Subject: Power chuck for our new CNC lathe

We build CNC lathes and need a hydraulic three-jaw power chuck for the next model, about 2,000 a year. Our customers turn shafts and flanges of 40 to 150 mm in soft jaws bored on the machine. They also feed bar up to 65 mm through the spindle. When no bar is fed, chips and coolant must stay out of the draw tube.

The spindle nose is A2-8 to DIN 55026: taper 139.719 mm at the face, 7°7.5' a side, nose 16 mm high. It has six M16 threads on 171.4 mm, in three pairs 30° apart, and a 23.8 mm drive button. The draw tube ends in an M85 x 2 male thread. Our rotating cylinder pulls or pushes with up to 43 kN over 25 mm. Top jaws must interchange with those our customers own: 1.5 mm x 60° serration, 16 mm slot, M12 screws 30 mm apart.

At full pull we need at least 100 kN of total grip at standstill, and 30 kN still there at 3,500 rpm. The jaws must open by at least 7.5 mm on the diameter. Jaws bored in place should run true within 0.03 mm. Some parts are gripped in a bore, at half force.

The guard and turret leave a swing of 285 mm with the jaws flush with the rim, and 175 mm from the spindle face to the front of the jaws. The spindle bearings allow 45 kg for the complete chuck with its bolts.

It will work in coolant and chips and be greased every shift. We expect 500,000 clampings at full pull. Setters must be able to hang it on a hoist and to adjust the stroke on the machine.

# The design

**From 43 kN of pull to 100 kN of grip**

Three jaws have to make 33.3 kN each out of a third of the pull, 14.3 kN. They also have to open 3.75 mm each within the cylinder's 25 mm. So I need a force multiplier with little loss, and room for it around a 65 mm bar.

Bell-crank levers would do the sum. But each lever would press on its jaw through a rounded end, so the whole grip would run through a line contact that slides at every clamping. I prefer a wedge: a sleeve on the axis with three slanted T-slots, each holding a T-shaped hook on a jaw. Pulling the sleeve rearward draws all three jaws inward in step, and pushing it opens them. The contact is on flat faces.

The angle is squeezed from both sides. At 8°, 3.75 mm of jaw travel needs 3.75 / tan 8° = 27 mm of stroke, more than the cylinder has. At 20° with greased faces (friction 0.06, or 3.4°), a jaw gets 14.3 / tan 23.4° = 33 kN before any loss in its guideway, which is already too little. I take 13° and 19 mm of stroke. That gives 19 x tan 13° = 4.39 mm a jaw, 8.8 mm on the diameter, and 14.3 / tan 16.4° = 48.6 kN at the wedge. I estimate that guideway friction takes about 11 kN, which leaves some 37 kN a jaw. I rate the chuck at 111 kN.

**Finding room between the bar and the bolts**

Radially, the wedge and the tube's nut must fit between the bar and the spindle's bolts. The through-hole is 75 mm. The M85 thread needs a nut 94 mm across. From outside, the 17.5 mm bolt holes on 171.4 mm reach in to a radius of 76.95 mm. I bore the body 148 mm for the sleeve, which I call the plunger, and that leaves 2.95 mm of wall beside each bolt hole, and 2.45 mm at the relief for the grinding wheel. It is thin, but a smaller bore would come straight off the plunger's lips, which carry the grip. Whether the bore stays round through hardening and bolt tightening has to be measured on the first bodies; if not, it must shrink after all.

Axially, the jaws' rails lie 18 to 33 mm behind the face. The plunger's outer part starts at 32 mm, is 44 mm long and moves 19 mm, so it ends at 95 mm. A 5 mm recess for the mounting ring makes the body 100 mm long. At 254 mm across, its solid envelope would weigh 40 kg, so the 45 kg limit leaves no reason to be generous with length.

The obvious place for the spindle taper is the body itself. But the plunger is 147.95 mm across and goes in from behind, and a 139.7 mm taper would shut it out. So the taper sits in a separate adapter, 18 mm thick, which also stops the plunger at the end of its stroke. A raised land on the adapter, out to 196 mm, supports the body on both sides of the bolts, so that tightening them doesn't bend the plate and pinch the bore.

**Carrying a grip that acts far from the wedge**

The work pushes on the top jaw about 23 mm ahead of the face, while the wedge pulls about 65 mm behind it at full stroke. That tilts each jaw with 37 kN x 0.088 m = 3.3 kN m, and friction in the way adds about 0.4. The rails take it. They are 64.4 mm wide under a 40 mm neck, so each shoulder is about 12 mm wide, and they run out to the rim. Play in the ways is 0.04 mm.

The hook is 35 mm wide on a 20 mm web. After the root reliefs and the slot's round sides, about 220 mm² of flat face bears when the jaws stand open, so the pressure is about 50 kN / 220 mm² = 227 MPa. With half a million sliding clampings, that asks for a hard skin on a tough core: 20MnCr5, case hardened, for master jaws and plunger. Each side of the plunger's slot is one full round of 10.8 mm, because a sharp corner at the lip's root would start a crack. The lips open by 0.1 mm toward their mouth, so a jaw that tilts slightly still bears along them.

Grease has to reach these faces. A nipple sunk in each master jaw's outer end feeds drilled ways to the rails, the neck and the hook. A groove round the plunger carries grease to the bore.

**Joining the tube without turning the chuck**

If the M85 thread were in the plunger, which cannot turn once the hooks are in, the setter would have to screw the whole chuck onto the tube. Instead, a captive draw nut turns freely in the plunger, held by a retaining ring and six M8 screws. Each screw carries 43 / 6 = 7.2 kN, or 196 MPa on its 36.6 mm². The setter turns the nut from the front with the soft jaws and the cover off. A sprung ball drops into one of twelve dimples, so one click moves the nut 2 / 12 = 0.17 mm along the tube. An index line on the first master jaw reads against two limits on the body.

The cover closes the face. Its sleeve, 75 mm inside, lines the bore and stays 10 mm inside the plunger's hub at full stroke. For bar work the user bores out the 5 mm web.

**Making 2,000 a year**

That is batch work on lathes, machining centres and grinders. Body, adapter, plunger and master jaws start as forgings. The body is 42CrMo4, quenched and tempered, with ways and bore induction hardened and ground. Its ways run open at both ends for a T-slot cutter, and the bore has a relief where the wheel runs out. The adapter's taper and face are ground together. Draw nut and ring are turned from heat-treated 42CrMo4 tube, and the T-nuts are milled from bar. Cover and soft jaws are C45, and the soft jaws stay soft so that the user can bore them. The detent spring is coiled from spring wire. Screws, ball, plugs and nipples are bought in standard sizes.

**Putting it together**

The nut, ball, spring and set screw go into the ring, and the ring is screwed to the plunger. Each master jaw, its cross drilling plugged, enters through the rear bore and is fed outward into its way. With the jaws 10 to 15 mm inward, the plunger slides in from behind; its hub leads the hooks into the slots and spreads them. Then come the adapter and the nipples. At the lathe the chuck hangs from an M10 eye in its rim. The nut goes onto the tube, the six M16 bolts are tightened and the stroke is set. Cover, T-nuts and soft jaws follow.

**Check against the request**

- Static grip 100 kN: 111 kN by calculation with molybdenum grease; to be tested with a grip gauge. Dry faces can halve it.
- Grip 30 kN at 3,500 rpm: a jaw set of an estimated 0.19 kg m pulls outward with 0.19 x 366² = 25.5 kN. With all way friction against me, 48.6 - 11 - 25.5 = 12 kN a jaw remains, 36 kN in all. To be tested.
- Jaw opening 7.5 mm: met, 8.8 mm, using 19 of the cylinder's 25 mm.
- Bar 65 mm: met, 75 mm, once the cover is bored out. Closed, the cover keeps coarse chips out. Keeping out fine chips and coolant is not met, since they can creep past the sleeve and through the plunger's slots, and a bored-out cover stays open when no bar is fed. Before release, the draw tube's mouth needs a removable plug with a rubber seal for those times, tried with coolant. Its size and its hold in the tube have still to be worked out from the tube's bore, which I have to ask for, and the model that follows doesn't have it.
- Work 40 to 150 mm: met. The unbored noses close to 25 mm. With the jaws at mid-stroke, the wall of a 150 mm step clears the inner screw counterbore by 0.7 mm, and the step can be 15 mm deep above the screw heads.
- Swing 285 mm: met, 257 mm over the corners of the open jaws. Jaws set outward beyond the rim use up this margin and must run slower.
- Length 175 mm: met, 157 mm.
- Mass 45 kg: met, about 38 kg.
- Run-out 0.03 mm: to be tested after boring the jaws in place.
- Spindle, tube and top-jaw interfaces: met in the drawn sizes. Taper 139.719 mm at 7.125° a side, 18 mm deep for the 16 mm nose; six M16 bolts on 171.4 mm; 24.2 mm pockets for the 23.8 mm button; M85 x 2 in the nut; 1.5 mm x 60° teeth, 16 mm slot, M12 screws 30 mm apart.
- Hoisting and stroke setting: met, by the eye thread (an M10 eye bolt to DIN 580 carries 230 kg, the chuck weighs 38) and the clicking nut, in steps of 0.17 mm.
- Coolant, chips and greasing every shift: the nipples feed all the jaws' sliding faces, but it isn't shown that the grease lasts a shift. Dry, 37 / 2 = 18.5 kN a jaw is less than the 25.5 kN pulling out at 3,500 rpm, and the work can fly out. Grip must be measured at a shift's end; if it falls short, the ways need wipers, which the model lacks.
- 500,000 clampings: to be tested. I estimate 700 to 800 MPa at the roots of the lips and the master jaws' necks at full pull. With very slippery grease and 4,200 rpm together it nears 970 MPa. Whether the roots last at these stresses has to be worked out from fatigue data for the case-hardened steel; if not, lips and necks must grow thicker.
- Gripping in a bore at half force: to be tested; I estimate 510 MPa in the master jaws' necks. A full push overloads them, so the cylinder pressure must be turned down: I make it a condition for fitting the chuck that the lathe has a pressure-reducing valve in the push line, locked at 43 / 2 = 21.5 kN. Whether that still frees jaws that were clamped dry has to be tested.

I rate the chuck at 3,500 rpm, the speed requested. At 4,200 rpm the jaws would pull out with 37 kN each, and an estimated 11 to 18 kN of grip a jaw would be left, but only if friction in the ways turns round and helps to hold. Against me, it leaves 48.6 - 11 - 37 = 0.6 kN, and the work can fly out. The rated speed, too, is for light cuts, fresh grease and jaws within the rim.

design.py (build123d, millimetres) builds the pieces and their assembly, and ends with product, the parts list, where each made piece names the folder of its shop programs. Its other words: bodies: what moves as one, the first standing still; joins: how the copies of a body hold; joints: a tree, each at 0 in the pose drawn; holds_by: the pair that keeps a setting, or hand, or load; stops: copies that meet at the end of a range; loops: pins that close a linkage; followers: pushed along until they touch; springs: their two ends; order: each copy with the way it comes from, and how far; show: about six seconds of the product at work; stands: false if it is held, hung or bolted down; mounted: what a wall, door or bench holds; spins: how it spins; along: threaded on before the wire is fixed; hosted: borne by the machine named in part_of; part_of: the larger machine; yearly: how many are made in a year; spec: the ratings, loads, sizes and flows of such a product.

FILE: design.py
"""Three-jaw wedge power chuck, 10 inch, for an A2-8 spindle nose.

Pieces are drawn about the chuck's axis Z, with the face at z = 0, the first jaw along +X and the jaws open.
"""
from math import cos, radians, sin, sqrt, tan

from build123d import *


JAW_ANGLES = (0, 120, 240)
GAP_ANGLES = (60, 180, 300)
PAIR_ANGLES = tuple(gap + side for gap in GAP_ANGLES for side in (-15, 15))
PLAY = 0.04  # of ground sliding fits
ROOM = 0.5  # a side, where faces only pass each other
SIDE_GAP = 0.3  # beside the rails
EDGE = 0.5
TAP_DRILL = {4: 3.3, 6: 5, 8: 6.8, 10: 8.5, 12: 10.2}
CAP_HEAD = {6: (10, 5), 8: (13, 6), 12: (18, 10), 16: (24, 14)}  # ISO 4762: head diameter, key

# Body
BODY_D, BODY_L, RIM_CHAMFER = 254, 100, 2
RING_MARKS, MARK_DEPTH = (142, 202), 0.4
INDEX_X, MARK_L = 113.5, 6  # a line on the master jaw reads against two stroke limits beside way 1
RECESS_D, RECESS_DEPTH = 220, 5  # rear recess of a 10 inch power chuck
BORE_D, BORE_FLOOR, BORE_PLAY = 148, -32, 0.05
BORE_RELIEF_D, BORE_RELIEF_W = 149, 3  # run-out for the grinding wheel
STEP_D, STEP_FLOOR = 108, -17.5  # lets the rails in from behind
CENTRE_D = 80
BOLT, BOLT_CIRCLE, BOLT_HOLE = 16, 171.4, 17.5  # A2-8, DIN 55026
BOLT_CBORE = 26
BOLT_L, BOLT_SINK = 110, 28
FIXTURE, FIXTURE_CIRCLE = 10, 225  # tapped, for stops and fixtures
EYE, EYE_Z = 10, -55  # tapped, for a lifting eye
THREAD_DEPTH, DRILL_DEPTH = 17, 22  # blind tapped holes

# Guideway
WAY_W, RAIL_W, KEEL_W = 40, 65, 34
RAIL_TOP, RAIL_BOTTOM, WAY_FLOOR = -18, -33, -38
CORNER = 1  # chamfer of all edges that run in corners; the rail slots' corners keep a radius of this size

# Wedge
WEDGE_ANGLE, STROKE = 13, 19
SLOPE = tan(radians(WEDGE_ANGLE))
JAW_STROKE = STROKE * SLOPE
WEDGE_X, HOOK_T, HOOK_W, WEB_W = 46, 10, 35, 20  # WEDGE_X: the slot's floor at the plunger's front
ROOT_D, ROOT_BITE = 5, 0.4  # round reliefs at the roots of the wings, in which the wheel runs out
SLOT_SIDE_D = HOOK_T + 2 * ROOT_BITE  # each side of a slot is one full round, from floor to lip
LIP_EASE = 0.1  # the lips open toward their mouth, and bear along their length when the jaw tilts under load
LEAD, LEAD_L, LEAD_D = 1, 31, 20  # chamfers on the hook's tip and across the lips' mouth, with round run-outs
WINDOW_R = 1  # corners of the windows from the slots into the flange's seat

# Jaws: serration 1.5 x 60 degrees, slot 16 and M12 screws at 30 are the standard 10 inch jaw face
PITCH, TOOTH_ANGLE, TOOTH_LAND, PITCH_LINE = 1.5, 60, 0.3, 2
TOOTH_H = (PITCH - TOOTH_LAND) / 2 / tan(radians(TOOTH_ANGLE / 2))
TOOTH_TIP = (PITCH / 2 - TOOTH_LAND) / 2 / tan(radians(TOOTH_ANGLE / 2))
SLOT_W, JAW_SCREW, SCREW_PITCH = 16, 12, 30
JAW_END, MASTER_L, RAIL_BEVEL = 127, 75, 4.5
MASTER_TOP = PITCH_LINE + TOOTH_TIP
TEE_W, TEE_TOP, TEE_FLOOR, TEE_CHAMFER = 24, -8, -17, 3.5
UNDERCUT_D, UNDERCUT_BITE = 2, 0.4
NECK_END_R = 3  # the neck's inner end runs out below the rails' tops, which don't bear beyond it
LEG_END, WEB_ROOT_X, WEB_TIP_X, WEB_R = -81, 90, 70, 8  # the lips bear in full to the stroke's end
NOTCH_W, NOTCH_X, NOTCH_FLOOR = WEB_W + 2, WEB_ROOT_X, -76  # room in the body for the web
RELIEF_X, RELIEF_FLOOR, RELIEF_R, RELIEF_BITE = 79, -30, 4, 0.8  # room for the plunger's lips
NIPPLE_Z, NIPPLE_CBORE = -26, 15
NIPPLE, NIPPLE_L, NIPPLE_SINK, NIPPLE_TAP = 6, 5.5, 12, 8
SOFT_L, SOFT_H, NOSE_W, NOSE_ANGLE, GROOVE_DEPTH = 110, 42, 18, 30, 5
SOFT_BASE = PITCH_LINE - TOOTH_TIP
SOFT_TOP = SOFT_BASE + SOFT_H
SCREW_XS = (JAW_END - 2 * SCREW_PITCH, JAW_END - SCREW_PITCH)
JAW_HOLE, JAW_CBORE = 13, 19
JAW_SINK, JAW_SCREW_L = 29, 30  # the tip ends 0.6 short of the T-nut's sole
MASTER_GROOVES = [JAW_END - PITCH * (k + 0.5) for k in range(int(MASTER_L / PITCH))]
SOFT_GROOVES = [JAW_END - PITCH * k for k in range(int(SOFT_L / PITCH))]
TNUT_L, TNUT_W, TNUT_HEAD, TNUT_TOP, TNUT_CHAMFER, TONGUE_PLAY = 52, 23, 8, 6, 3, 0.03

# Grease: the cross way is plugged, and each outlet, except on the wings' outer faces, ends in a closed groove on a close-fitting face
PLUG, PLUG_L, PLUG_SINK, PLUG_TAP = 4, 4, 0.3, 5.5
OUTLET_D, GREASE_RAIL_X, GREASE_RAIL_Y, GREASE_FLANK_Z = 2.5, 100, 25, -11
GREASE_BALL, GREASE_DEPTH, GREASE_FROM, GREASE_TO = 2, 0.7, 57, 118
GREASE_D, GREASE_ANGLE = 4, 55  # the slanted way to the hook
GREASE_WEDGE_Z, GREASE_WING_Y = -50, 14  # the plunger covers these outlets while the jaws stand open for greasing
CROSS_GROOVE_L, CROSS_GROOVE_D = 24, 12  # across the hook, between the centres of its round ends
BORE_GROOVE_Z, BORE_GROOVE_D = -45, 3  # round the plunger: takes what the wedge throws outward to the bore

# Adapter: A2-8 short taper, nose and drive button, DIN 55026
ADAPTER_T, TAPER_D, TAPER_ANGLE, SPINDLE_NOSE = 18, 139.719, 7.125, 16
ADAPTER_FRONT = RECESS_DEPTH - BODY_L
ADAPTER_REAR = ADAPTER_FRONT - ADAPTER_T
TAPER = 2 * tan(radians(TAPER_ANGLE))
TAPER_SMALL_D = TAPER_D - (ADAPTER_T - 1) * TAPER
LAND_D = 196  # the body bears evenly to both sides of its bolts, so that tightening them closes neither ways nor bore
BUTTON_D, BUTTON_DEPTH, BUTTON_ANGLES = 24.2, 10, (15, 135, 255)  # three pockets, for balance
ADAPTER_SCREW, ADAPTER_SCREW_L, ADAPTER_CIRCLE, ADAPTER_PLAY = 8, 20, 184, 0.02

# Plunger, draw nut and retaining ring; a sprung ball in the ring keeps the nut set on the draw tube
PLUNGER_REAR = ADAPTER_FRONT + STROKE
HUB_D, HUB_TIP = 95, -19  # the slots' floors run on over the hub and lead the hooks in
LIP_RELIEF, LIP_ARC, LIP_RUN_OUT = 0.3, 68, 10  # the lips spring 0.1 outward at full pull and stay clear of the bore
SKIRT_GAP = 48  # the lips end at the ring's seat, before they grow thin
RING_D, RING_T, RING_SEAT = 135, 15, -61  # passes through the adapter
RING_FLAT = 52  # room for the hooks
RING_RELIEF_W = 40  # the nut's flange bears only near the screws
RING_SCREW, RING_SCREW_L, RING_CIRCLE = 8, 20, 117
M8_HOLE, M8_CBORE, M8_SINK = 9, 14, 8.5
THROUGH_D = 75
NUT_D, NUT_TIP_D, FLANGE_D, FLANGE_T, FLANGE_R = 94, 86, 102, 6, 1.2
NUT_REAR = ADAPTER_REAR + SPINDLE_NOSE + STROKE + 1  # at full stroke it stays 1 ahead of the spindle's nose
NUT_PLAY, BARREL_PLAY = 0.3, 0.2  # against the quenched plunger, and in the turned ring
DRAW_THREAD, DRAW_PITCH, DRAW_L = 85, 2, 20  # draw tube M85 x 2
THREAD_RELIEF_D, THREAD_RELIEF_W, COLLAR_T = 85.5, 3.5, 4  # the relief lies ahead of the loaded neck
COLLAR_Z = NUT_REAR + DRAW_L + THREAD_RELIEF_W
NUT_TIP, FLANGE_SEAT = COLLAR_Z + COLLAR_T, RING_SEAT + FLANGE_T
WRENCH_SLOTS, WRENCH_D, WRENCH_CIRCLE = 4, 8, 73
DIMPLES, DIMPLE_D, DIMPLE_DEPTH = 12, 3, 0.3  # the ball climbs out at 42 degrees, also when dry
DETENT_Z = RING_SEAT - RING_T / 2
BALL_D, DETENT_SCREW, DETENT_SCREW_L, DETENT_TAP = 4.5, 6, 6, 9  # the plunger's skirt keeps the screw in
SPRING_D, SPRING_WIRE, SPRING_COILS, SPRING_FREE = 4.5, 0.7, 7, 13.2  # keeps the ball seated at top speed
BALL_X = NUT_D / 2 + sqrt(BALL_D**2 - DIMPLE_D**2) / 2
BALL_LIFT = (NUT_D + BALL_D) / 2 - BALL_X
SPRING_X = BALL_X + sqrt(BALL_D**2 - (SPRING_D - 2 * SPRING_WIRE) ** 2) / 2
DETENT_SCREW_X = RING_D / 2 - ROOM
SPRING_L = DETENT_SCREW_X - DETENT_SCREW_L - SPRING_X

# Cover: its face is closed; for bar work the user bores it out to the sleeve
COVER_D, COVER_FLAT, COVER_PLAY = 112, 46.5, 0.2
COVER_SCREW, COVER_CIRCLE, COVER_CBORE, COVER_SINK = 6, 98, 11, 6.5
COVER_T, COVER_WEB, COVER_L, COVER_HOLE, COVER_SCREW_L = 9, 5, 48, 6.6, 10

UP = (Align.CENTER, Align.CENTER, Align.MIN)
OUTWARD = (Align.MIN, Align.CENTER, Align.MAX)


def wedge_x(z, out=0):
    """Where a wedge face lies at height z, if it is `out` from the slot's floor."""
    return WEDGE_X + (BORE_FLOOR - z) * SLOPE + out / cos(radians(WEDGE_ANGLE))


HOOK_IN, HOOK_OUT = PLAY / 2, HOOK_T - PLAY / 2
RELIEF_CENTRE = (wedge_x(RELIEF_FLOOR - RELIEF_R, HOOK_OUT + RELIEF_R - RELIEF_BITE), RELIEF_FLOOR - RELIEF_R)
GREASE_WEDGE_X = wedge_x(GREASE_WEDGE_Z, HOOK_IN)
GREASE_JOIN_X = GREASE_WEDGE_X + (NIPPLE_Z - GREASE_WEDGE_Z) * tan(radians(GREASE_ANGLE))
GALLERY_END = GREASE_JOIN_X - GREASE_D / 2


def on_circle(d, angles, z, rear=False):
    """Places on a bolt circle, facing the front or the rear."""
    return [Rot(Z=a) * Pos(d / 2, 0, z) * Rot(X=180 * rear) for a in angles]


def radial(r, angle, z):
    """A place that faces outward."""
    return Rot(Z=angle) * Pos(r, 0, z) * Rot(Y=90)


def both_sides(half):
    """A symmetric outline from its half at +u."""
    return half + [(-u, v) for u, v in reversed(half)]


def turned(outline):
    """A piece turned about Z from (diameter, z) corners."""
    with BuildPart() as p:
        with BuildSketch(Plane.XZ):
            Polygon(*[(d / 2, z) for d, z in outline], align=None)
        revolve(axis=Axis.Z)
    return p.part


def bore(d, depth, drilled=0, tip_d=None, mouth=0):
    """The room of a hole along -Z; a drill of tip_d goes on to `drilled` and ends in its point."""
    outline = [(0, 1), (d + 2 * mouth, 1), (d + 2 * mouth, 0), (d, -mouth)] if mouth else [(0, 1), (d, 1)]
    outline.append((d, -depth))
    if drilled:
        tip_d = tip_d or d
        outline += [(tip_d, -depth), (tip_d, -drilled), (0, -drilled - tip_d / 2 / tan(radians(59)))]
    else:
        outline.append((0, -depth))
    return turned(list(dict.fromkeys(outline)))


def tapped(d):
    return bore(d, THREAD_DEPTH, DRILL_DEPTH, TAP_DRILL[d], EDGE)


def drilled(start, end, d):
    """The room of a hole that is drilled from one point to another."""
    line = Vector(start) - Vector(end)
    return Plane(start, z_dir=line) * bore(d, line.length, line.length)


def mark(length):
    """An engraved line along Y, in a face at z = 0."""
    with BuildPart() as p:
        with BuildSketch(Plane.XZ):
            Polygon((-MARK_DEPTH, 0), (0, -MARK_DEPTH), (MARK_DEPTH, 0), align=None)
        extrude(amount=length / 2, both=True)
    return p.part


def grease_groove(x0, x1):
    """The room of a round groove along X, closed at both ends."""
    with BuildPart() as p:
        with BuildSketch():
            SlotCenterPoint(((x0 + x1) / 2, 0), (x1, 0), GREASE_BALL)
            split(bisect_by=Plane.XZ)
        revolve(axis=Axis.X)
    return p.part


def corners_at(sketch, u):
    """The corners of a symmetric sketch that lie u to either side of its middle."""
    return sketch.vertices().filter_by(lambda v: abs(abs(v.X) - u) < 0.001)


def serration(xs, tip, way):
    """V grooves across a jaw, cut from the tooth tips at height `tip`, up (1) or down (-1)."""
    half = (PITCH - TOOTH_LAND) / 2
    with BuildPart() as p:
        with BuildSketch(Plane.XZ):
            with Locations(*[(x, tip) for x in xs]):
                Polygon((-half * way, 0), (half * way, 0), (0, way * TOOTH_H), align=None)
        extrude(amount=WAY_W, both=True)
    return p.part


BODY_OUTLINE = [
    (COVER_D, 0), (COVER_D, -COVER_T), (CENTRE_D + 2 * EDGE, -COVER_T), (CENTRE_D, -COVER_T - EDGE),
    (CENTRE_D, STEP_FLOOR), (STEP_D, STEP_FLOOR), (STEP_D, BORE_FLOOR), (BORE_RELIEF_D, BORE_FLOOR),
    (BORE_RELIEF_D, BORE_FLOOR - BORE_RELIEF_W), (BORE_D, BORE_FLOOR - BORE_RELIEF_W), (BORE_D, ADAPTER_FRONT + 1),
    (BORE_D + 2, ADAPTER_FRONT), (RECESS_D, ADAPTER_FRONT), (RECESS_D, -BODY_L + 1), (RECESS_D + 2, -BODY_L),
    (BODY_D - 2, -BODY_L), (BODY_D, -BODY_L + 1), (BODY_D, -RIM_CHAMFER), (BODY_D - 2 * RIM_CHAMFER, 0)]
TEE_OUTLINE = both_sides([
    (TEE_W / 2 - TEE_CHAMFER, TEE_FLOOR), (TEE_W / 2, TEE_FLOOR + TEE_CHAMFER), (TEE_W / 2, TEE_TOP),
    (SLOT_W / 2, TEE_TOP), (SLOT_W / 2, MASTER_TOP + 1)])
STROKE_MARKS = INDEX_X, INDEX_X - JAW_STROKE


def make_body():
    with BuildPart() as way:
        with BuildSketch(Plane.YZ) as section:
            Polygon(*both_sides([(KEEL_W / 2, WAY_FLOOR), (KEEL_W / 2, RAIL_BOTTOM), (RAIL_W / 2, RAIL_BOTTOM),
                                 (RAIL_W / 2, RAIL_TOP), (WAY_W / 2, RAIL_TOP), (WAY_W / 2, 1)]), align=None)
            chamfer(corners_at(section, WAY_W / 2).group_by(Axis.Y)[0], CORNER)
            chamfer(corners_at(section, KEEL_W / 2).group_by(Axis.Y)[-1], CORNER)
        extrude(amount=BODY_D / 2 + 1)
        with BuildSketch(Plane.XY.offset(NOTCH_FLOOR)):
            SlotCenterPoint((NOTCH_X / 2, 0), (NOTCH_X, 0), NOTCH_W)
        extrude(amount=WAY_FLOOR - NOTCH_FLOOR)
    with BuildPart() as p:
        add(turned(BODY_OUTLINE))
        for d in RING_MARKS:
            add(turned([(d - 2 * MARK_DEPTH, 0), (d, -MARK_DEPTH), (d + 2 * MARK_DEPTH, 0)]), mode=Mode.SUBTRACT)
        with PolarLocations(0, len(JAW_ANGLES)):
            add(way.part, mode=Mode.SUBTRACT)
        with Locations(*[(x, -WAY_W / 2) for x in STROKE_MARKS]):
            add(mark(2 * MARK_L), mode=Mode.SUBTRACT)
        with Locations(*on_circle(BOLT_CIRCLE, PAIR_ANGLES, 0)):
            add(bore(BOLT_CBORE, BOLT_SINK, mouth=EDGE), mode=Mode.SUBTRACT)
            Hole(BOLT_HOLE / 2, BODY_L)
        with Locations(*on_circle(FIXTURE_CIRCLE, PAIR_ANGLES, 0)):
            add(tapped(FIXTURE), mode=Mode.SUBTRACT)
        with Locations(*on_circle(COVER_CIRCLE, GAP_ANGLES, 0)):
            Hole(COVER_SCREW / 2, -STEP_FLOOR)
        with Locations(*on_circle(ADAPTER_CIRCLE, GAP_ANGLES, ADAPTER_FRONT, rear=True)):
            add(tapped(ADAPTER_SCREW), mode=Mode.SUBTRACT)
        with Locations(radial(BODY_D / 2, GAP_ANGLES[0], EYE_Z)):
            add(tapped(EYE), mode=Mode.SUBTRACT)
    return p.part


NECK, RAIL, KEEL = (WAY_W - PLAY) / 2, RAIL_W / 2 - SIDE_GAP, KEEL_W / 2 - ROOM
RAIL_FRONT, RAIL_BACK, SOLE = RAIL_TOP - PLAY / 2, RAIL_BOTTOM + PLAY / 2, WAY_FLOOR + ROOM
UNDERCUT = NECK + UNDERCUT_D / 2 - UNDERCUT_BITE, RAIL_FRONT + UNDERCUT_D / 2 - UNDERCUT_BITE
INNER_LEAD = [(wedge_x(LEG_END + LEAD, HOOK_IN), LEG_END + LEAD), (wedge_x(LEG_END, HOOK_IN) + LEAD, LEG_END)]
OUTER_LEAD = [(wedge_x(LEG_END, HOOK_OUT) - LEAD, LEG_END), (wedge_x(LEG_END + LEAD, HOOK_OUT), LEG_END + LEAD)]
CROSS_GROOVE_X = GREASE_WEDGE_X + GREASE_DEPTH - CROSS_GROOVE_D / 2
PLUG_PLACES = [Pos(GREASE_RAIL_X, side * RAIL, NIPPLE_Z) * Rot(X=-90 * side) for side in (1, -1)]
BALL_PROUD = GREASE_BALL / 2 - GREASE_DEPTH
# From x, to x, y and z of the grooves on one side: on the neck's flank, on the rail and under it
GREASE_GROOVES = [(GREASE_FROM, GREASE_TO, NECK + BALL_PROUD, GREASE_FLANK_Z),
                  (GREASE_FROM, GREASE_TO, GREASE_RAIL_Y, RAIL_FRONT + BALL_PROUD),
                  (GREASE_RAIL_X - OUTLET_D, GREASE_TO, GREASE_RAIL_Y, RAIL_BACK - BALL_PROUD)]


def jaw_drillings():
    """Start, end and diameter of the master jaw's slanted and small holes."""
    outward, forward = (Vector(1, 0, 0).rotate(Axis.Y, -a) for a in (WEDGE_ANGLE, WEDGE_ANGLE + 90))
    mouth, join = Vector(GREASE_WEDGE_X, 0, GREASE_WEDGE_Z), Vector(GREASE_JOIN_X, 0, NIPPLE_Z)
    holes = [(mouth + (mouth - join).normalized() * 5, join, GREASE_D)]
    for side in (1, -1):
        tip, root = (Vector(wedge_x(z, HOOK_OUT + ROOT_D / 2 - ROOT_BITE), side * WEB_W / 2, z) for z in (LEG_END, RELIEF_CENTRE[1]))
        wing, flank = mouth + (0, side * GREASE_WING_Y, 0), Vector(GREASE_RAIL_X, side * NECK, GREASE_FLANK_Z)
        rail, slant = Vector(GREASE_RAIL_X, side * GREASE_RAIL_Y, NIPPLE_Z), Vector(0, side, 1)
        holes += [(tip - forward, root, ROOT_D),  # relief at the wing's root
                  (wing - outward * 5, wing + outward * (HOOK_T + 1), OUTLET_D),  # through the wing
                  (rail - (0, 0, 9), rail + (0, 0, 9), OUTLET_D),  # through the rail
                  (flank + slant, flank - slant * (GREASE_FLANK_Z - NIPPLE_Z), OUTLET_D)]  # from the flank to the cross way
    return holes


def make_master_jaw():
    with BuildPart() as p:
        # Slide, with a round undercut between neck and rail
        with BuildSketch(Plane.YZ.offset(WEDGE_X)) as section:
            Polygon(*both_sides([(KEEL, SOLE), (KEEL, RAIL_BACK), (RAIL, RAIL_BACK), (RAIL, RAIL_FRONT), (NECK, RAIL_FRONT),
                                 (NECK, MASTER_TOP)]), align=None)
            chamfer(corners_at(section, RAIL) + corners_at(section, KEEL).group_by(Axis.Y)[0], CORNER)
            fillet(corners_at(section, KEEL).group_by(Axis.Y)[-1], CORNER)
            with Locations(*both_sides([UNDERCUT])):
                Circle(UNDERCUT_D / 2, mode=Mode.SUBTRACT)
        extrude(amount=JAW_END - WEDGE_X)
        with BuildSketch(Plane.XZ), Locations((0, RAIL_FRONT - ROOM)):
            RectangleRounded(2 * (JAW_END - MASTER_L), SOFT_H, NECK_END_R, align=(Align.CENTER, Align.MIN))
        extrude(amount=RAIL_W, both=True, mode=Mode.SUBTRACT)
        with BuildSketch():
            Polygon((JAW_END, NECK), (JAW_END, RAIL), (JAW_END - RAIL_BEVEL, RAIL), align=None)
            mirror(about=Plane.XZ)
        extrude(amount=BODY_L, both=True, mode=Mode.SUBTRACT)
        # Relief for the plunger, then the web and the slanted hook
        with BuildSketch(Plane.XZ) as relief:
            Polygon((0, RELIEF_FLOOR), (0, LEG_END), (RELIEF_X, LEG_END), (RELIEF_X, RELIEF_FLOOR), align=None)
            fillet(relief.vertices().group_by(Axis.X)[-1].sort_by(Axis.Y)[-1], RELIEF_R)
        extrude(amount=RAIL_W, both=True, mode=Mode.SUBTRACT)
        inner = [(WEDGE_X, RELIEF_FLOOR), (WEDGE_X, BORE_FLOOR + HOOK_IN / sin(radians(WEDGE_ANGLE))), *INNER_LEAD]
        with BuildSketch(Plane.XZ) as web:
            Polygon(*inner, (WEB_TIP_X, LEG_END), (WEB_ROOT_X, SOLE), (GREASE_RAIL_X, SOLE), (GREASE_RAIL_X, RELIEF_FLOOR),
                    align=None)
            fillet(web.vertices().sort_by_distance((WEB_ROOT_X, SOLE))[0], WEB_R)
        extrude(amount=WEB_W / 2, both=True)
        with BuildSketch(Plane.XZ):
            Polygon(*inner, *OUTER_LEAD, (wedge_x(RELIEF_CENTRE[1], HOOK_OUT), RELIEF_CENTRE[1]), RELIEF_CENTRE,
                    (RELIEF_CENTRE[0], RELIEF_FLOOR), align=None)
            with Locations(RELIEF_CENTRE):
                Circle(RELIEF_R, mode=Mode.SUBTRACT)
        extrude(amount=HOOK_W / 2, both=True)
        # T-slot, teeth and index line; the slot's inside corners keep the cutter's small radius
        with BuildSketch(Plane.YZ):
            Polygon(*TEE_OUTLINE, align=None)
        extrude(amount=JAW_END, mode=Mode.SUBTRACT)
        add(serration(MASTER_GROOVES, MASTER_TOP, -1), mode=Mode.SUBTRACT)
        with Locations(Pos(INDEX_X, -NECK, MASTER_TOP) * Rot(X=90)):
            add(mark(MARK_L), mode=Mode.SUBTRACT)
        # Nipple seat, gallery and plugged cross way
        with Locations(radial(JAW_END, 0, NIPPLE_Z)):
            Hole(NIPPLE_CBORE / 2, NIPPLE_SINK)
            add(bore(NIPPLE, NIPPLE_SINK + NIPPLE_TAP, JAW_END - GALLERY_END, TAP_DRILL[NIPPLE]), mode=Mode.SUBTRACT)
        with Locations(*PLUG_PLACES):
            add(bore(PLUG, PLUG_TAP, RAIL, TAP_DRILL[PLUG]), mode=Mode.SUBTRACT)
        # Root reliefs and grease outlets, and the grooves that the outlets feed
        for start, end, d in jaw_drillings():
            add(drilled(start, end, d), mode=Mode.SUBTRACT)
        for x0, x1, y, z in GREASE_GROOVES:
            with Locations((0, y, z), (0, -y, z)):
                add(grease_groove(x0, x1), mode=Mode.SUBTRACT)
        with BuildSketch(Plane.XY.offset(GREASE_WEDGE_Z)), Locations((CROSS_GROOVE_X, 0)):
            SlotCenterToCenter(CROSS_GROOVE_L, CROSS_GROOVE_D, rotation=90)
        extrude(amount=GREASE_BALL / 2, both=True, mode=Mode.SUBTRACT)
    return p.part


SOFT_OUTLINE = [(x, y) for y, x in both_sides([
    (NOSE_W / 2, JAW_END - SOFT_L), (WAY_W / 2, JAW_END - SOFT_L + (WAY_W - NOSE_W) / 2 * tan(radians(NOSE_ANGLE))),
    (WAY_W / 2, JAW_END)])][::-1]


def make_soft_jaw():
    with BuildPart() as p:
        with BuildSketch(Plane.XY.offset(SOFT_BASE)):
            Polygon(*SOFT_OUTLINE, align=None)
        extrude(amount=SOFT_H)
        with Locations((0, 0, SOFT_BASE)):
            Box(2 * JAW_END, SLOT_W, GROOVE_DEPTH, align=UP, mode=Mode.SUBTRACT)
        add(serration(SOFT_GROOVES, SOFT_BASE, 1), mode=Mode.SUBTRACT)
        with Locations(*[(x, 0, SOFT_TOP) for x in SCREW_XS]):
            add(bore(JAW_CBORE, JAW_SINK, mouth=EDGE), mode=Mode.SUBTRACT)
            Hole(JAW_HOLE / 2, SOFT_H)
    return p.part


TONGUE_W, TNUT_SOLE = SLOT_W - TONGUE_PLAY, TEE_TOP - TNUT_HEAD


def make_t_nut():
    tongue, sole = TONGUE_W / 2, TNUT_SOLE
    with BuildPart() as p:
        with BuildSketch(Plane.YZ.offset(sum(SCREW_XS) / 2)):
            Polygon(*both_sides([(TNUT_W / 2 - TNUT_CHAMFER, sole), (TNUT_W / 2, sole + TNUT_CHAMFER),
                                 (TNUT_W / 2, TEE_TOP), (tongue, TEE_TOP), (tongue, TNUT_TOP)]), align=None)
        extrude(amount=TNUT_L / 2, both=True)
        with Locations(*[(x, 0, TNUT_TOP) for x in SCREW_XS]):
            Hole(JAW_SCREW / 2)
    return p.part


PLUNGER_D = BORE_D - BORE_PLAY
NUT_POCKET = [(RING_D, RING_SEAT), (FLANGE_D + 2 * NUT_PLAY, RING_SEAT), (FLANGE_D + 2 * NUT_PLAY, FLANGE_SEAT),
              (NUT_D + 2 * ROOM, FLANGE_SEAT), (NUT_TIP_D + 2 * ROOM, NUT_TIP + ROOM), (CENTRE_D, NUT_TIP + ROOM)]
PLUNGER_OUTLINE = [
    (CENTRE_D + 2 * EDGE, HUB_TIP), (CENTRE_D, HUB_TIP - EDGE), *NUT_POCKET[::-1], (RING_D, PLUNGER_REAR),
    (PLUNGER_D - 2, PLUNGER_REAR), (PLUNGER_D, PLUNGER_REAR + 1), (PLUNGER_D, BORE_FLOOR - 1), (PLUNGER_D - 2, BORE_FLOOR),
    (HUB_D, BORE_FLOOR), (HUB_D, HUB_TIP - 1), (HUB_D - 2, HUB_TIP)]
HEAD_HALF, THROAT_HALF = HOOK_W / 2 + ROOM, WEB_W / 2 + ROOM
LIP_PATH_R = PLUNGER_D / 2 - LIP_RELIEF + LIP_RUN_OUT
LIP_LINE = (wedge_x(RING_SEAT, HOOK_T), RING_SEAT), (wedge_x(BORE_FLOOR, HOOK_T + LIP_EASE), BORE_FLOOR)


def make_plunger():
    with BuildPart() as slot:
        with BuildSketch(Plane(Pos(WEDGE_X, 0, BORE_FLOOR) * Rot(Y=-WEDGE_ANGLE) * Rot(Z=-90))):
            Polygon(*both_sides([(HEAD_HALF, 0), (HEAD_HALF, HOOK_T), (THROAT_HALF, HOOK_T), (THROAT_HALF, WEDGE_X)]), align=None)
            with Locations(*both_sides([(HEAD_HALF, HOOK_T / 2)])):
                Circle(SLOT_SIDE_D / 2)
        extrude(amount=BODY_L, both=True)
        with BuildSketch(Plane.XZ):
            Polygon((WEDGE_X, BORE_FLOOR), *LIP_LINE, align=None)
        extrude(amount=HEAD_HALF, both=True)
        # Lead-in at the lips' mouth
        with BuildSketch(Plane(Pos(wedge_x(BORE_FLOOR, HOOK_T), 0, BORE_FLOOR) * Rot(Y=90 - WEDGE_ANGLE))):
            with Locations((LEAD - LEAD_D / 2, 0)):
                SlotCenterToCenter(LEAD_L, LEAD_D, rotation=90)
        extrude(amount=2 * LEAD, taper=45)
        # A window leaves no thin wall between the slot and the flange's seat
        with BuildSketch(Plane.YZ), Locations((0, RING_SEAT)):
            RectangleRounded(2 * HEAD_HALF, 2 * FLANGE_T, WINDOW_R)
        extrude(amount=wedge_x(RING_SEAT, HOOK_T / 2))
        with Locations((0, 0, RING_SEAT)):
            Box(BORE_D, SKIRT_GAP, RING_T, align=OUTWARD)
    with BuildPart() as p:
        add(turned(PLUNGER_OUTLINE))
        with Locations((0, 0, BORE_GROOVE_Z)):
            Torus((PLUNGER_D + BORE_GROOVE_D) / 2 - GREASE_DEPTH, BORE_GROOVE_D / 2, mode=Mode.SUBTRACT)
        with PolarLocations(0, len(JAW_ANGLES)):
            add(slot.part, mode=Mode.SUBTRACT)
        with BuildSketch():
            with BuildLine(mode=Mode.PRIVATE):
                lips = CenterArc((0, 0), LIP_PATH_R, -LIP_ARC / 2, LIP_ARC)
            with PolarLocations(0, len(JAW_ANGLES)):
                SlotArc(lips, 2 * LIP_RUN_OUT)
        extrude(amount=-BODY_L, mode=Mode.SUBTRACT)
        with Locations(*on_circle(RING_CIRCLE, PAIR_ANGLES, RING_SEAT, rear=True)):
            add(tapped(RING_SCREW), mode=Mode.SUBTRACT)
    return p.part


FLANGE_FRONT = FLANGE_SEAT - NUT_PLAY
NUT_NOSE = [(NUT_TIP_D, NUT_TIP), (NUT_D, FLANGE_FRONT), (FLANGE_D - 2, FLANGE_FRONT), (FLANGE_D, FLANGE_FRONT - 1)]


def make_draw_nut():
    with BuildPart() as p:
        add(turned([
            (THROUGH_D, NUT_TIP), (THROUGH_D, COLLAR_Z), (THREAD_RELIEF_D, COLLAR_Z), (THREAD_RELIEF_D, NUT_REAR + DRAW_L),
            (DRAW_THREAD, NUT_REAR + DRAW_L), (DRAW_THREAD, NUT_REAR + EDGE), (DRAW_THREAD + 2 * EDGE, NUT_REAR),
            (NUT_D - 2 * EDGE, NUT_REAR), (NUT_D, NUT_REAR + EDGE), (NUT_D, RING_SEAT), (FLANGE_D, RING_SEAT), *NUT_NOSE[::-1]]))
        under_flange = p.edges().filter_by_position(Axis.Z, RING_SEAT, RING_SEAT).filter_by(GeomType.CIRCLE)
        fillet(under_flange.sort_by(SortBy.RADIUS)[0], FLANGE_R)
        with Locations((0, 0, NUT_TIP)), PolarLocations(WRENCH_CIRCLE / 2, WRENCH_SLOTS):
            Hole(WRENCH_D / 2, COLLAR_T)
        with Locations(*[radial(NUT_D / 2, k * 360 / DIMPLES, DETENT_Z) for k in range(DIMPLES)]):
            add(bore(DIMPLE_D, DIMPLE_DEPTH, DIMPLE_DEPTH), mode=Mode.SUBTRACT)
    return p.part


RING_OUT, RING_IN, RING_REAR = RING_D - NUT_PLAY, NUT_D + BARREL_PLAY, RING_SEAT - RING_T


def make_retaining_ring():
    with BuildPart() as p:
        add(turned([(RING_IN + 2 * FLANGE_R, RING_SEAT), (RING_IN, RING_SEAT - FLANGE_R), (RING_IN, RING_REAR + EDGE),
                    (RING_IN + 2 * EDGE, RING_REAR), (RING_OUT - 2 * EDGE, RING_REAR), (RING_OUT, RING_REAR + EDGE),
                    (RING_OUT, RING_SEAT - EDGE), (RING_OUT - 2 * EDGE, RING_SEAT)]))
        with Locations((0, 0, RING_SEAT)), PolarLocations(0, len(JAW_ANGLES)):
            Box(RING_D, RING_RELIEF_W, ROOM, align=OUTWARD, mode=Mode.SUBTRACT)
            with Locations((RING_FLAT, 0)):
                Box(RING_D, RING_D, RING_T, align=OUTWARD, mode=Mode.SUBTRACT)
        with Locations(*on_circle(RING_CIRCLE, PAIR_ANGLES, RING_REAR, rear=True)):
            CounterBoreHole(M8_HOLE / 2, M8_CBORE / 2, M8_SINK)
        with Locations(radial(RING_D / 2, GAP_ANGLES[0], DETENT_Z)):
            add(bore(DETENT_SCREW, DETENT_TAP, RING_D / 2 - THROUGH_D / 2, TAP_DRILL[DETENT_SCREW]), mode=Mode.SUBTRACT)
    return p.part


SLEEVE_D, COVER_RIM = CENTRE_D - 2 * COVER_PLAY, COVER_D - COVER_PLAY


def make_cover():
    rim = COVER_RIM
    with BuildPart() as p:
        add(turned([(0, 0), (0, -COVER_WEB), (THROUGH_D, -COVER_WEB), (THROUGH_D, -COVER_L), (SLEEVE_D - 2, -COVER_L),
                    (SLEEVE_D, 1 - COVER_L), (SLEEVE_D, -COVER_T), (rim - 2 * EDGE, -COVER_T), (rim, EDGE - COVER_T),
                    (rim, -EDGE), (rim - 2 * EDGE, 0)]))
        with PolarLocations(COVER_FLAT, len(JAW_ANGLES)):
            Box(COVER_D, COVER_D, COVER_T, align=OUTWARD, mode=Mode.SUBTRACT)
        with Locations(*on_circle(COVER_CIRCLE, GAP_ANGLES, 0)):
            CounterBoreHole(COVER_HOLE / 2, COVER_CBORE / 2, COVER_SINK)
    return p.part


ADAPTER_D = RECESS_D - ADAPTER_PLAY


def make_adapter():
    with BuildPart() as p:
        add(turned([(TAPER_SMALL_D + 2, ADAPTER_FRONT), (TAPER_SMALL_D, ADAPTER_FRONT - 1), (TAPER_D, ADAPTER_REAR),
                    (ADAPTER_D - 2, ADAPTER_REAR), (ADAPTER_D, ADAPTER_REAR + 1), (ADAPTER_D, ADAPTER_FRONT - ROOM - EDGE),
                    (ADAPTER_D - 2 * EDGE, ADAPTER_FRONT - ROOM), (LAND_D, ADAPTER_FRONT - ROOM), (LAND_D, ADAPTER_FRONT)]))
        with Locations(*on_circle(ADAPTER_CIRCLE, JAW_ANGLES, ADAPTER_REAR, rear=True)):
            Hole(ADAPTER_SCREW / 2)  # tapped, to jack the adapter out of its recess
        with Locations(*on_circle(BOLT_CIRCLE, PAIR_ANGLES, ADAPTER_REAR, rear=True)):
            Hole(BOLT_HOLE / 2)
        with Locations(*on_circle(BOLT_CIRCLE, BUTTON_ANGLES, ADAPTER_REAR, rear=True)):
            Hole(BUTTON_D / 2, BUTTON_DEPTH)
        with Locations(*on_circle(ADAPTER_CIRCLE, GAP_ANGLES, ADAPTER_REAR, rear=True)):
            CounterBoreHole(M8_HOLE / 2, M8_CBORE / 2, M8_SINK)
    return p.part


def make_detent_spring():
    with BuildPart() as p:
        Cylinder(SPRING_D / 2, SPRING_L, align=UP)
        Hole(SPRING_D / 2 - SPRING_WIRE)
    return p.part


def make_detent_ball():
    with BuildPart() as p:
        Sphere(BALL_D / 2)
    return p.part


def make_cap_screw(d, length):
    head, key = CAP_HEAD[d]
    with BuildPart() as p:
        add(turned([(0, d), (0, -length), (d - 1.2, -length), (d, 0.6 - length), (d, 0), (head, 0), (head, 0.9 * d),
                    (head - 0.2 * d, d)]))
        with BuildSketch(Plane.XY.offset(d)):
            RegularPolygon(key / 2, 6, major_radius=False)
        extrude(amount=-0.55 * d, mode=Mode.SUBTRACT)
    return p.part


def make_set_screw(d, length):
    with BuildPart() as p:
        add(turned([(0, 0), (0, -length), (0.8 * d, -length), (d, 0.1 * d - length), (d, 0)]))
        with BuildSketch():
            RegularPolygon(d / 4, 6, major_radius=False)
        extrude(amount=-0.4 * length, mode=Mode.SUBTRACT)
    return p.part


def make_grease_nipple():
    """DIN 71412 A, M6 x 1."""
    with BuildPart() as p:
        with BuildSketch():
            RegularPolygon(3.5, 6, major_radius=False)
        extrude(amount=3)
        add(turned([(0, 10), (0, -NIPPLE_L), (NIPPLE, -NIPPLE_L), (NIPPLE, 3.5), (4.8, 4.5), (4.8, 6), (6.5, 7.3),
                    (6.5, 8), (4, 10)]))
        Hole(1)
    return p.part


CHUCK = Location(Plane((0, 0, BODY_D / 2), x_dir=(0, 0, 1), z_dir=(1, 0, 0)))
WAYS = [CHUCK * Rot(Z=a) for a in JAW_ANGLES]
DETENT = GAP_ANGLES[0]

if __name__ == "__main__":
    master_jaw, soft_jaw, t_nut, nipple = make_master_jaw(), make_soft_jaw(), make_t_nut(), make_grease_nipple()
    bolt, jaw_screw = make_cap_screw(BOLT, BOLT_L), make_cap_screw(JAW_SCREW, JAW_SCREW_L)
    ring_screw, cover_screw = make_cap_screw(RING_SCREW, RING_SCREW_L), make_cap_screw(COVER_SCREW, COVER_SCREW_L)
    adapter_screw, plug = make_cap_screw(ADAPTER_SCREW, ADAPTER_SCREW_L), make_set_screw(PLUG, PLUG_L)
    assembly = Compound(children=[
        CHUCK * make_body(),  # Body-1
        CHUCK * make_adapter(),  # Adapter-1
        CHUCK * make_cover(),  # Cover-1
        CHUCK * make_plunger(),  # Plunger-1
        CHUCK * make_draw_nut(),  # Draw nut-1
        CHUCK * make_retaining_ring(),  # Retaining ring-1
        CHUCK * radial(BALL_X, DETENT, DETENT_Z) * make_detent_ball(),  # Detent ball-1
        CHUCK * radial(SPRING_X, DETENT, DETENT_Z) * make_detent_spring(),  # Detent spring-1
        CHUCK * radial(DETENT_SCREW_X, DETENT, DETENT_Z) * make_set_screw(DETENT_SCREW, DETENT_SCREW_L),  # Detent screw-1
        *[way * master_jaw for way in WAYS],  # Master jaw
        *[way * t_nut for way in WAYS],  # T-nut
        *[way * soft_jaw for way in WAYS],  # Soft jaw
        *[way * Pos(x, 0, SOFT_TOP - JAW_SINK) * jaw_screw for way in WAYS for x in SCREW_XS],  # Jaw screw
        *[way * radial(JAW_END - NIPPLE_SINK, 0, NIPPLE_Z) * nipple for way in WAYS],  # Grease nipple
        *[way * at * Pos(Z=-PLUG_SINK) * plug for way in WAYS for at in PLUG_PLACES],  # Grease plug
        *[CHUCK * at * ring_screw for at in on_circle(RING_CIRCLE, PAIR_ANGLES, RING_REAR + M8_SINK, True)],  # Ring screw
        *[CHUCK * at * cover_screw for at in on_circle(COVER_CIRCLE, GAP_ANGLES, -COVER_SINK)],  # Cover screw
        *[CHUCK * at * adapter_screw for at in on_circle(ADAPTER_CIRCLE, GAP_ANGLES, ADAPTER_REAR + M8_SINK, True)],  # Adapter screw
        *[CHUCK * at * bolt for at in on_circle(BOLT_CIRCLE, PAIR_ANGLES, -BOLT_SINK)],  # Mounting bolt
    ])


def point(r, angle, z):
    return tuple((CHUCK * radial(r, angle, z)).position)


def way(r, angle, z=0):
    return tuple(Vector(point(r, angle, z)) - CHUCK.position)


def copies(name, count):
    return [f"{name}-{k + 1}" for k in range(count)]


FRONT, REAR = (1, 0, 0), (-1, 0, 0)
JAWS = list(enumerate(JAW_ANGLES, 1))
FEED_IN = 82  # a master jaw slides out this far from the middle of the bore
PULL, GRIP, TOP_RPM = 43000, 111000, 3500
# Greased (friction 0.06), a wedge pulls its jaw in with 48.6 kN, of which the ways take 11. At top speed the jaw set
# (0.19 kg m at mid-stroke) pulls out with 25.5 kN: 12 kN of grip a jaw are left with all friction in the ways against it.
# Dry, or with soft jaws that are heavier or set beyond the rim, it may not run so fast.

product = {
    "name": "Three-jaw wedge power chuck, 10 inch, A2-8",
    "yearly": 2000,
    "part_of": "CNC lathe",
    "stands": False,
    "mounted": ["Adapter-1", *copies("Mounting bolt", 6)],
    "pieces": {
        # All 42CrMo4 is quenched and tempered to 30 HRC before it is cut; the body's ways and bore are then induction hardened
        "Body": {"folder": "body", "material": "alloy steel 42CrMo4", "finish": "ground steel"},
        "Adapter": {"folder": "adapter", "material": "alloy steel 42CrMo4", "finish": "ground steel"},
        "Cover": {"folder": "cover", "material": "steel C45", "finish": "blackened steel"},
        "Plunger": {"folder": "plunger", "material": "case-hardening steel 20MnCr5", "finish": "ground steel"},
        "Draw nut": {"folder": "draw_nut", "material": "alloy steel 42CrMo4", "finish": "steel"},
        "Retaining ring": {"folder": "retaining_ring", "material": "alloy steel 42CrMo4", "finish": "steel"},
        "Master jaw": {"folder": "master_jaw", "material": "case-hardening steel 20MnCr5", "finish": "steel"},
        "T-nut": {"folder": "t_nut", "material": "alloy steel 42CrMo4", "finish": "blackened steel"},
        "Soft jaw": {"folder": "soft_jaw", "material": "steel C45", "finish": "steel"},  # left soft, to be bored to the work
        "Detent spring": {"folder": "detent_spring", "material": "spring steel", "finish": "steel"},
        "Detent ball": {"bought": f"BALL {BALL_D}"},
        "Detent screw": {"bought": f"ISO4026 M{DETENT_SCREW}x{DETENT_SCREW_L}", "finish": "blackened steel"},
        "Jaw screw": {"bought": f"ISO4762 M{JAW_SCREW}x{JAW_SCREW_L}", "finish": "blackened steel"},
        # All cap screws are class 12.9; the ring's and the plugs go in with thread-locking fluid
        "Grease plug": {"bought": f"ISO4026 M{PLUG}x{PLUG_L}", "finish": "blackened steel"},
        "Ring screw": {"bought": f"ISO4762 M{RING_SCREW}x{RING_SCREW_L}", "finish": "blackened steel"},
        "Cover screw": {"bought": f"ISO4762 M{COVER_SCREW}x{COVER_SCREW_L}", "finish": "blackened steel"},
        "Adapter screw": {"bought": f"ISO4762 M{ADAPTER_SCREW}x{ADAPTER_SCREW_L}", "finish": "blackened steel"},
        "Mounting bolt": {"bought": f"ISO4762 M{BOLT}x{BOLT_L}", "finish": "blackened steel", "hosted": True},
        "Grease nipple": {"bought": "grease nipple DIN 71412 A M6x1", "finish": "zinc steel", "material": "steel", "grams": 3,
                          "threads": [{"male": True, "d": NIPPLE, "pitch": 1, "from": [0, 0, 0], "to": [0, 0, -NIPPLE_L]}]},
    },
    "bodies": {
        "body": ["Body-1"],
        "plunger": ["Plunger-1", "Retaining ring-1", "Detent screw-1", "Detent spring-1", *copies("Ring screw", 6)],
        "nut": ["Draw nut-1"],
        "ball": ["Detent ball-1"],
        **{f"jaw {k}": [f"Master jaw-{k}", f"T-nut-{k}", f"Soft jaw-{k}", f"Grease nipple-{k}",
                        *(f"{name}-{n}" for name in ("Jaw screw", "Grease plug") for n in (2 * k - 1, 2 * k))] for k, a in JAWS},
    },
    "joins": [[plug, f"Master jaw-{k // 2 + 1}", "glue"] for k, plug in enumerate(copies("Grease plug", 6))],
    "joints": [
        {"name": "pull", "type": "slide", "on": "body", "moves": "plunger", "at": point(0, 0, BORE_FLOOR), "axis": REAR,
         "range": [0, STROKE], "holds_by": "load"},  # the lathe's cylinder moves and holds it through the draw tube
        *[{"name": f"grip {k}", "type": "slide", "on": "body", "moves": f"jaw {k}", "at": point(RELIEF_X, a, NIPPLE_Z),
           "axis": way(-1, a), "range": [0, JAW_STROKE]} for k, a in JAWS],
        {"name": "set nut", "type": "hinge", "on": "plunger", "moves": "nut", "at": point(0, 0, DETENT_Z), "axis": FRONT,
         "holds_by": ["Detent ball-1", "Draw nut-1"]},
        {"name": "click", "type": "slide", "on": "plunger", "moves": "ball", "at": point(BALL_X, DETENT, DETENT_Z),
         "axis": way(1, DETENT), "range": [0, BALL_LIFT + NUT_PLAY]},
    ],
    "loops": [{"type": "slot", "between": ["plunger", f"jaw {k}"], "at": point(wedge_x(RING_SEAT, HOOK_T / 2), a, RING_SEAT),
               "axis": way(1, a + 90), "along": way(-sin(radians(WEDGE_ANGLE)), a, cos(radians(WEDGE_ANGLE)))} for k, a in JAWS],
    "followers": [{"joint": "click", "between": ["Detent ball-1", "Draw nut-1"], "toward": -1}],
    "springs": [{"copy": "Detent spring-1", "from": ["ball", point(SPRING_X, DETENT, DETENT_Z)],
                 "to": ["plunger", point(SPRING_X + SPRING_L, DETENT, DETENT_Z)]}],
    "stops": [{"joint": "pull", "at": 0, "between": ["Plunger-1", "Body-1"]},
              {"joint": "pull", "at": STROKE, "between": ["Plunger-1", "Adapter-1"]}],
    "spins": {"axis": FRONT, "at": point(0, 0, ADAPTER_REAR)},  # the lathe's spindle turns it
    "order": [
        {"put": ["Body-1"]},
        *[{"group": f"slide {k}", "steps": [
            {"put": [f"Master jaw-{k}"]},
            {"put": [f"Grease plug-{2 * k - 1}"], "from": way(1, a + 90), "travel": 10},
            {"put": [f"Grease plug-{2 * k}"], "from": way(1, a - 90), "travel": 10}]} for k, a in JAWS],
        *[{"put": [f"@slide {k}"], "path": [way(-FEED_IN, a), way(0, a, -BODY_L - 20)]} for k, a in JAWS],
        {"group": "wedge", "steps": [
            {"put": ["Plunger-1"]},
            {"group": "nut", "steps": [
                {"put": ["Retaining ring-1"]},
                {"put": ["Draw nut-1"], "from": FRONT, "travel": 40},
                *[{"put": [f"Detent {name}-1"], "from": way(1, DETENT), "travel": 30} for name in ("ball", "spring", "screw")]]},
            {"put": ["@nut"], "from": REAR, "travel": 30},
            {"put": copies("Ring screw", 6), "from": REAR, "travel": 40}]},
        {"put": ["@wedge"], "from": REAR, "travel": 80},
        {"put": ["Adapter-1"], "from": REAR, "travel": 20},
        {"put": copies("Adapter screw", 3), "from": REAR, "travel": 35},
        *[{"put": [f"Grease nipple-{k}"], "from": way(1, a), "travel": 25} for k, a in JAWS],
        {"put": copies("Mounting bolt", 6), "from": FRONT, "travel": 145},
        {"put": ["Cover-1"], "from": FRONT, "travel": 60},
        {"put": copies("Cover screw", 3), "from": FRONT, "travel": 25},
        *[{"put": [f"T-nut-{k}"], "from": way(1, a), "travel": 80} for k, a in JAWS],
        {"put": copies("Soft jaw", 3), "from": FRONT, "travel": 20},
        {"put": copies("Jaw screw", 6), "from": FRONT, "travel": 60},
    ],
    "show": [{"move": {"pull": STROKE}, "seconds": 1.5}, {"move": {"spin": 720}, "seconds": 3},
             {"move": {"pull": 0}, "seconds": 1.5}],
    "spec": {
        "size": [None, BODY_D, BODY_D],
        "grams": 38000,
        "rpm": TOP_RPM,
        "mates": [["Adapter-1", "A2-8 chuck"], ["Body-1", "power chuck 10 in"], ["Master jaw-1", "jaw 10 in"], ["Draw nut-1", "M85x2"]],
        "work": [{"drive": "pull", "by": "fluid", "out": "grip 1", "travel": 4.4, "newtons": GRIP / 3, "rated": PULL}],
        "loads": [{"on": f"Soft jaw-{k}", "newtons": GRIP / 3, "way": way(1, a),
                   "at": point(JAW_END - SOFT_L, a, SOFT_BASE + SOFT_H / 2)} for k, a in JAWS]
                 + [{"on": "Draw nut-1", "newtons": PULL, "way": REAR}],
    },
}
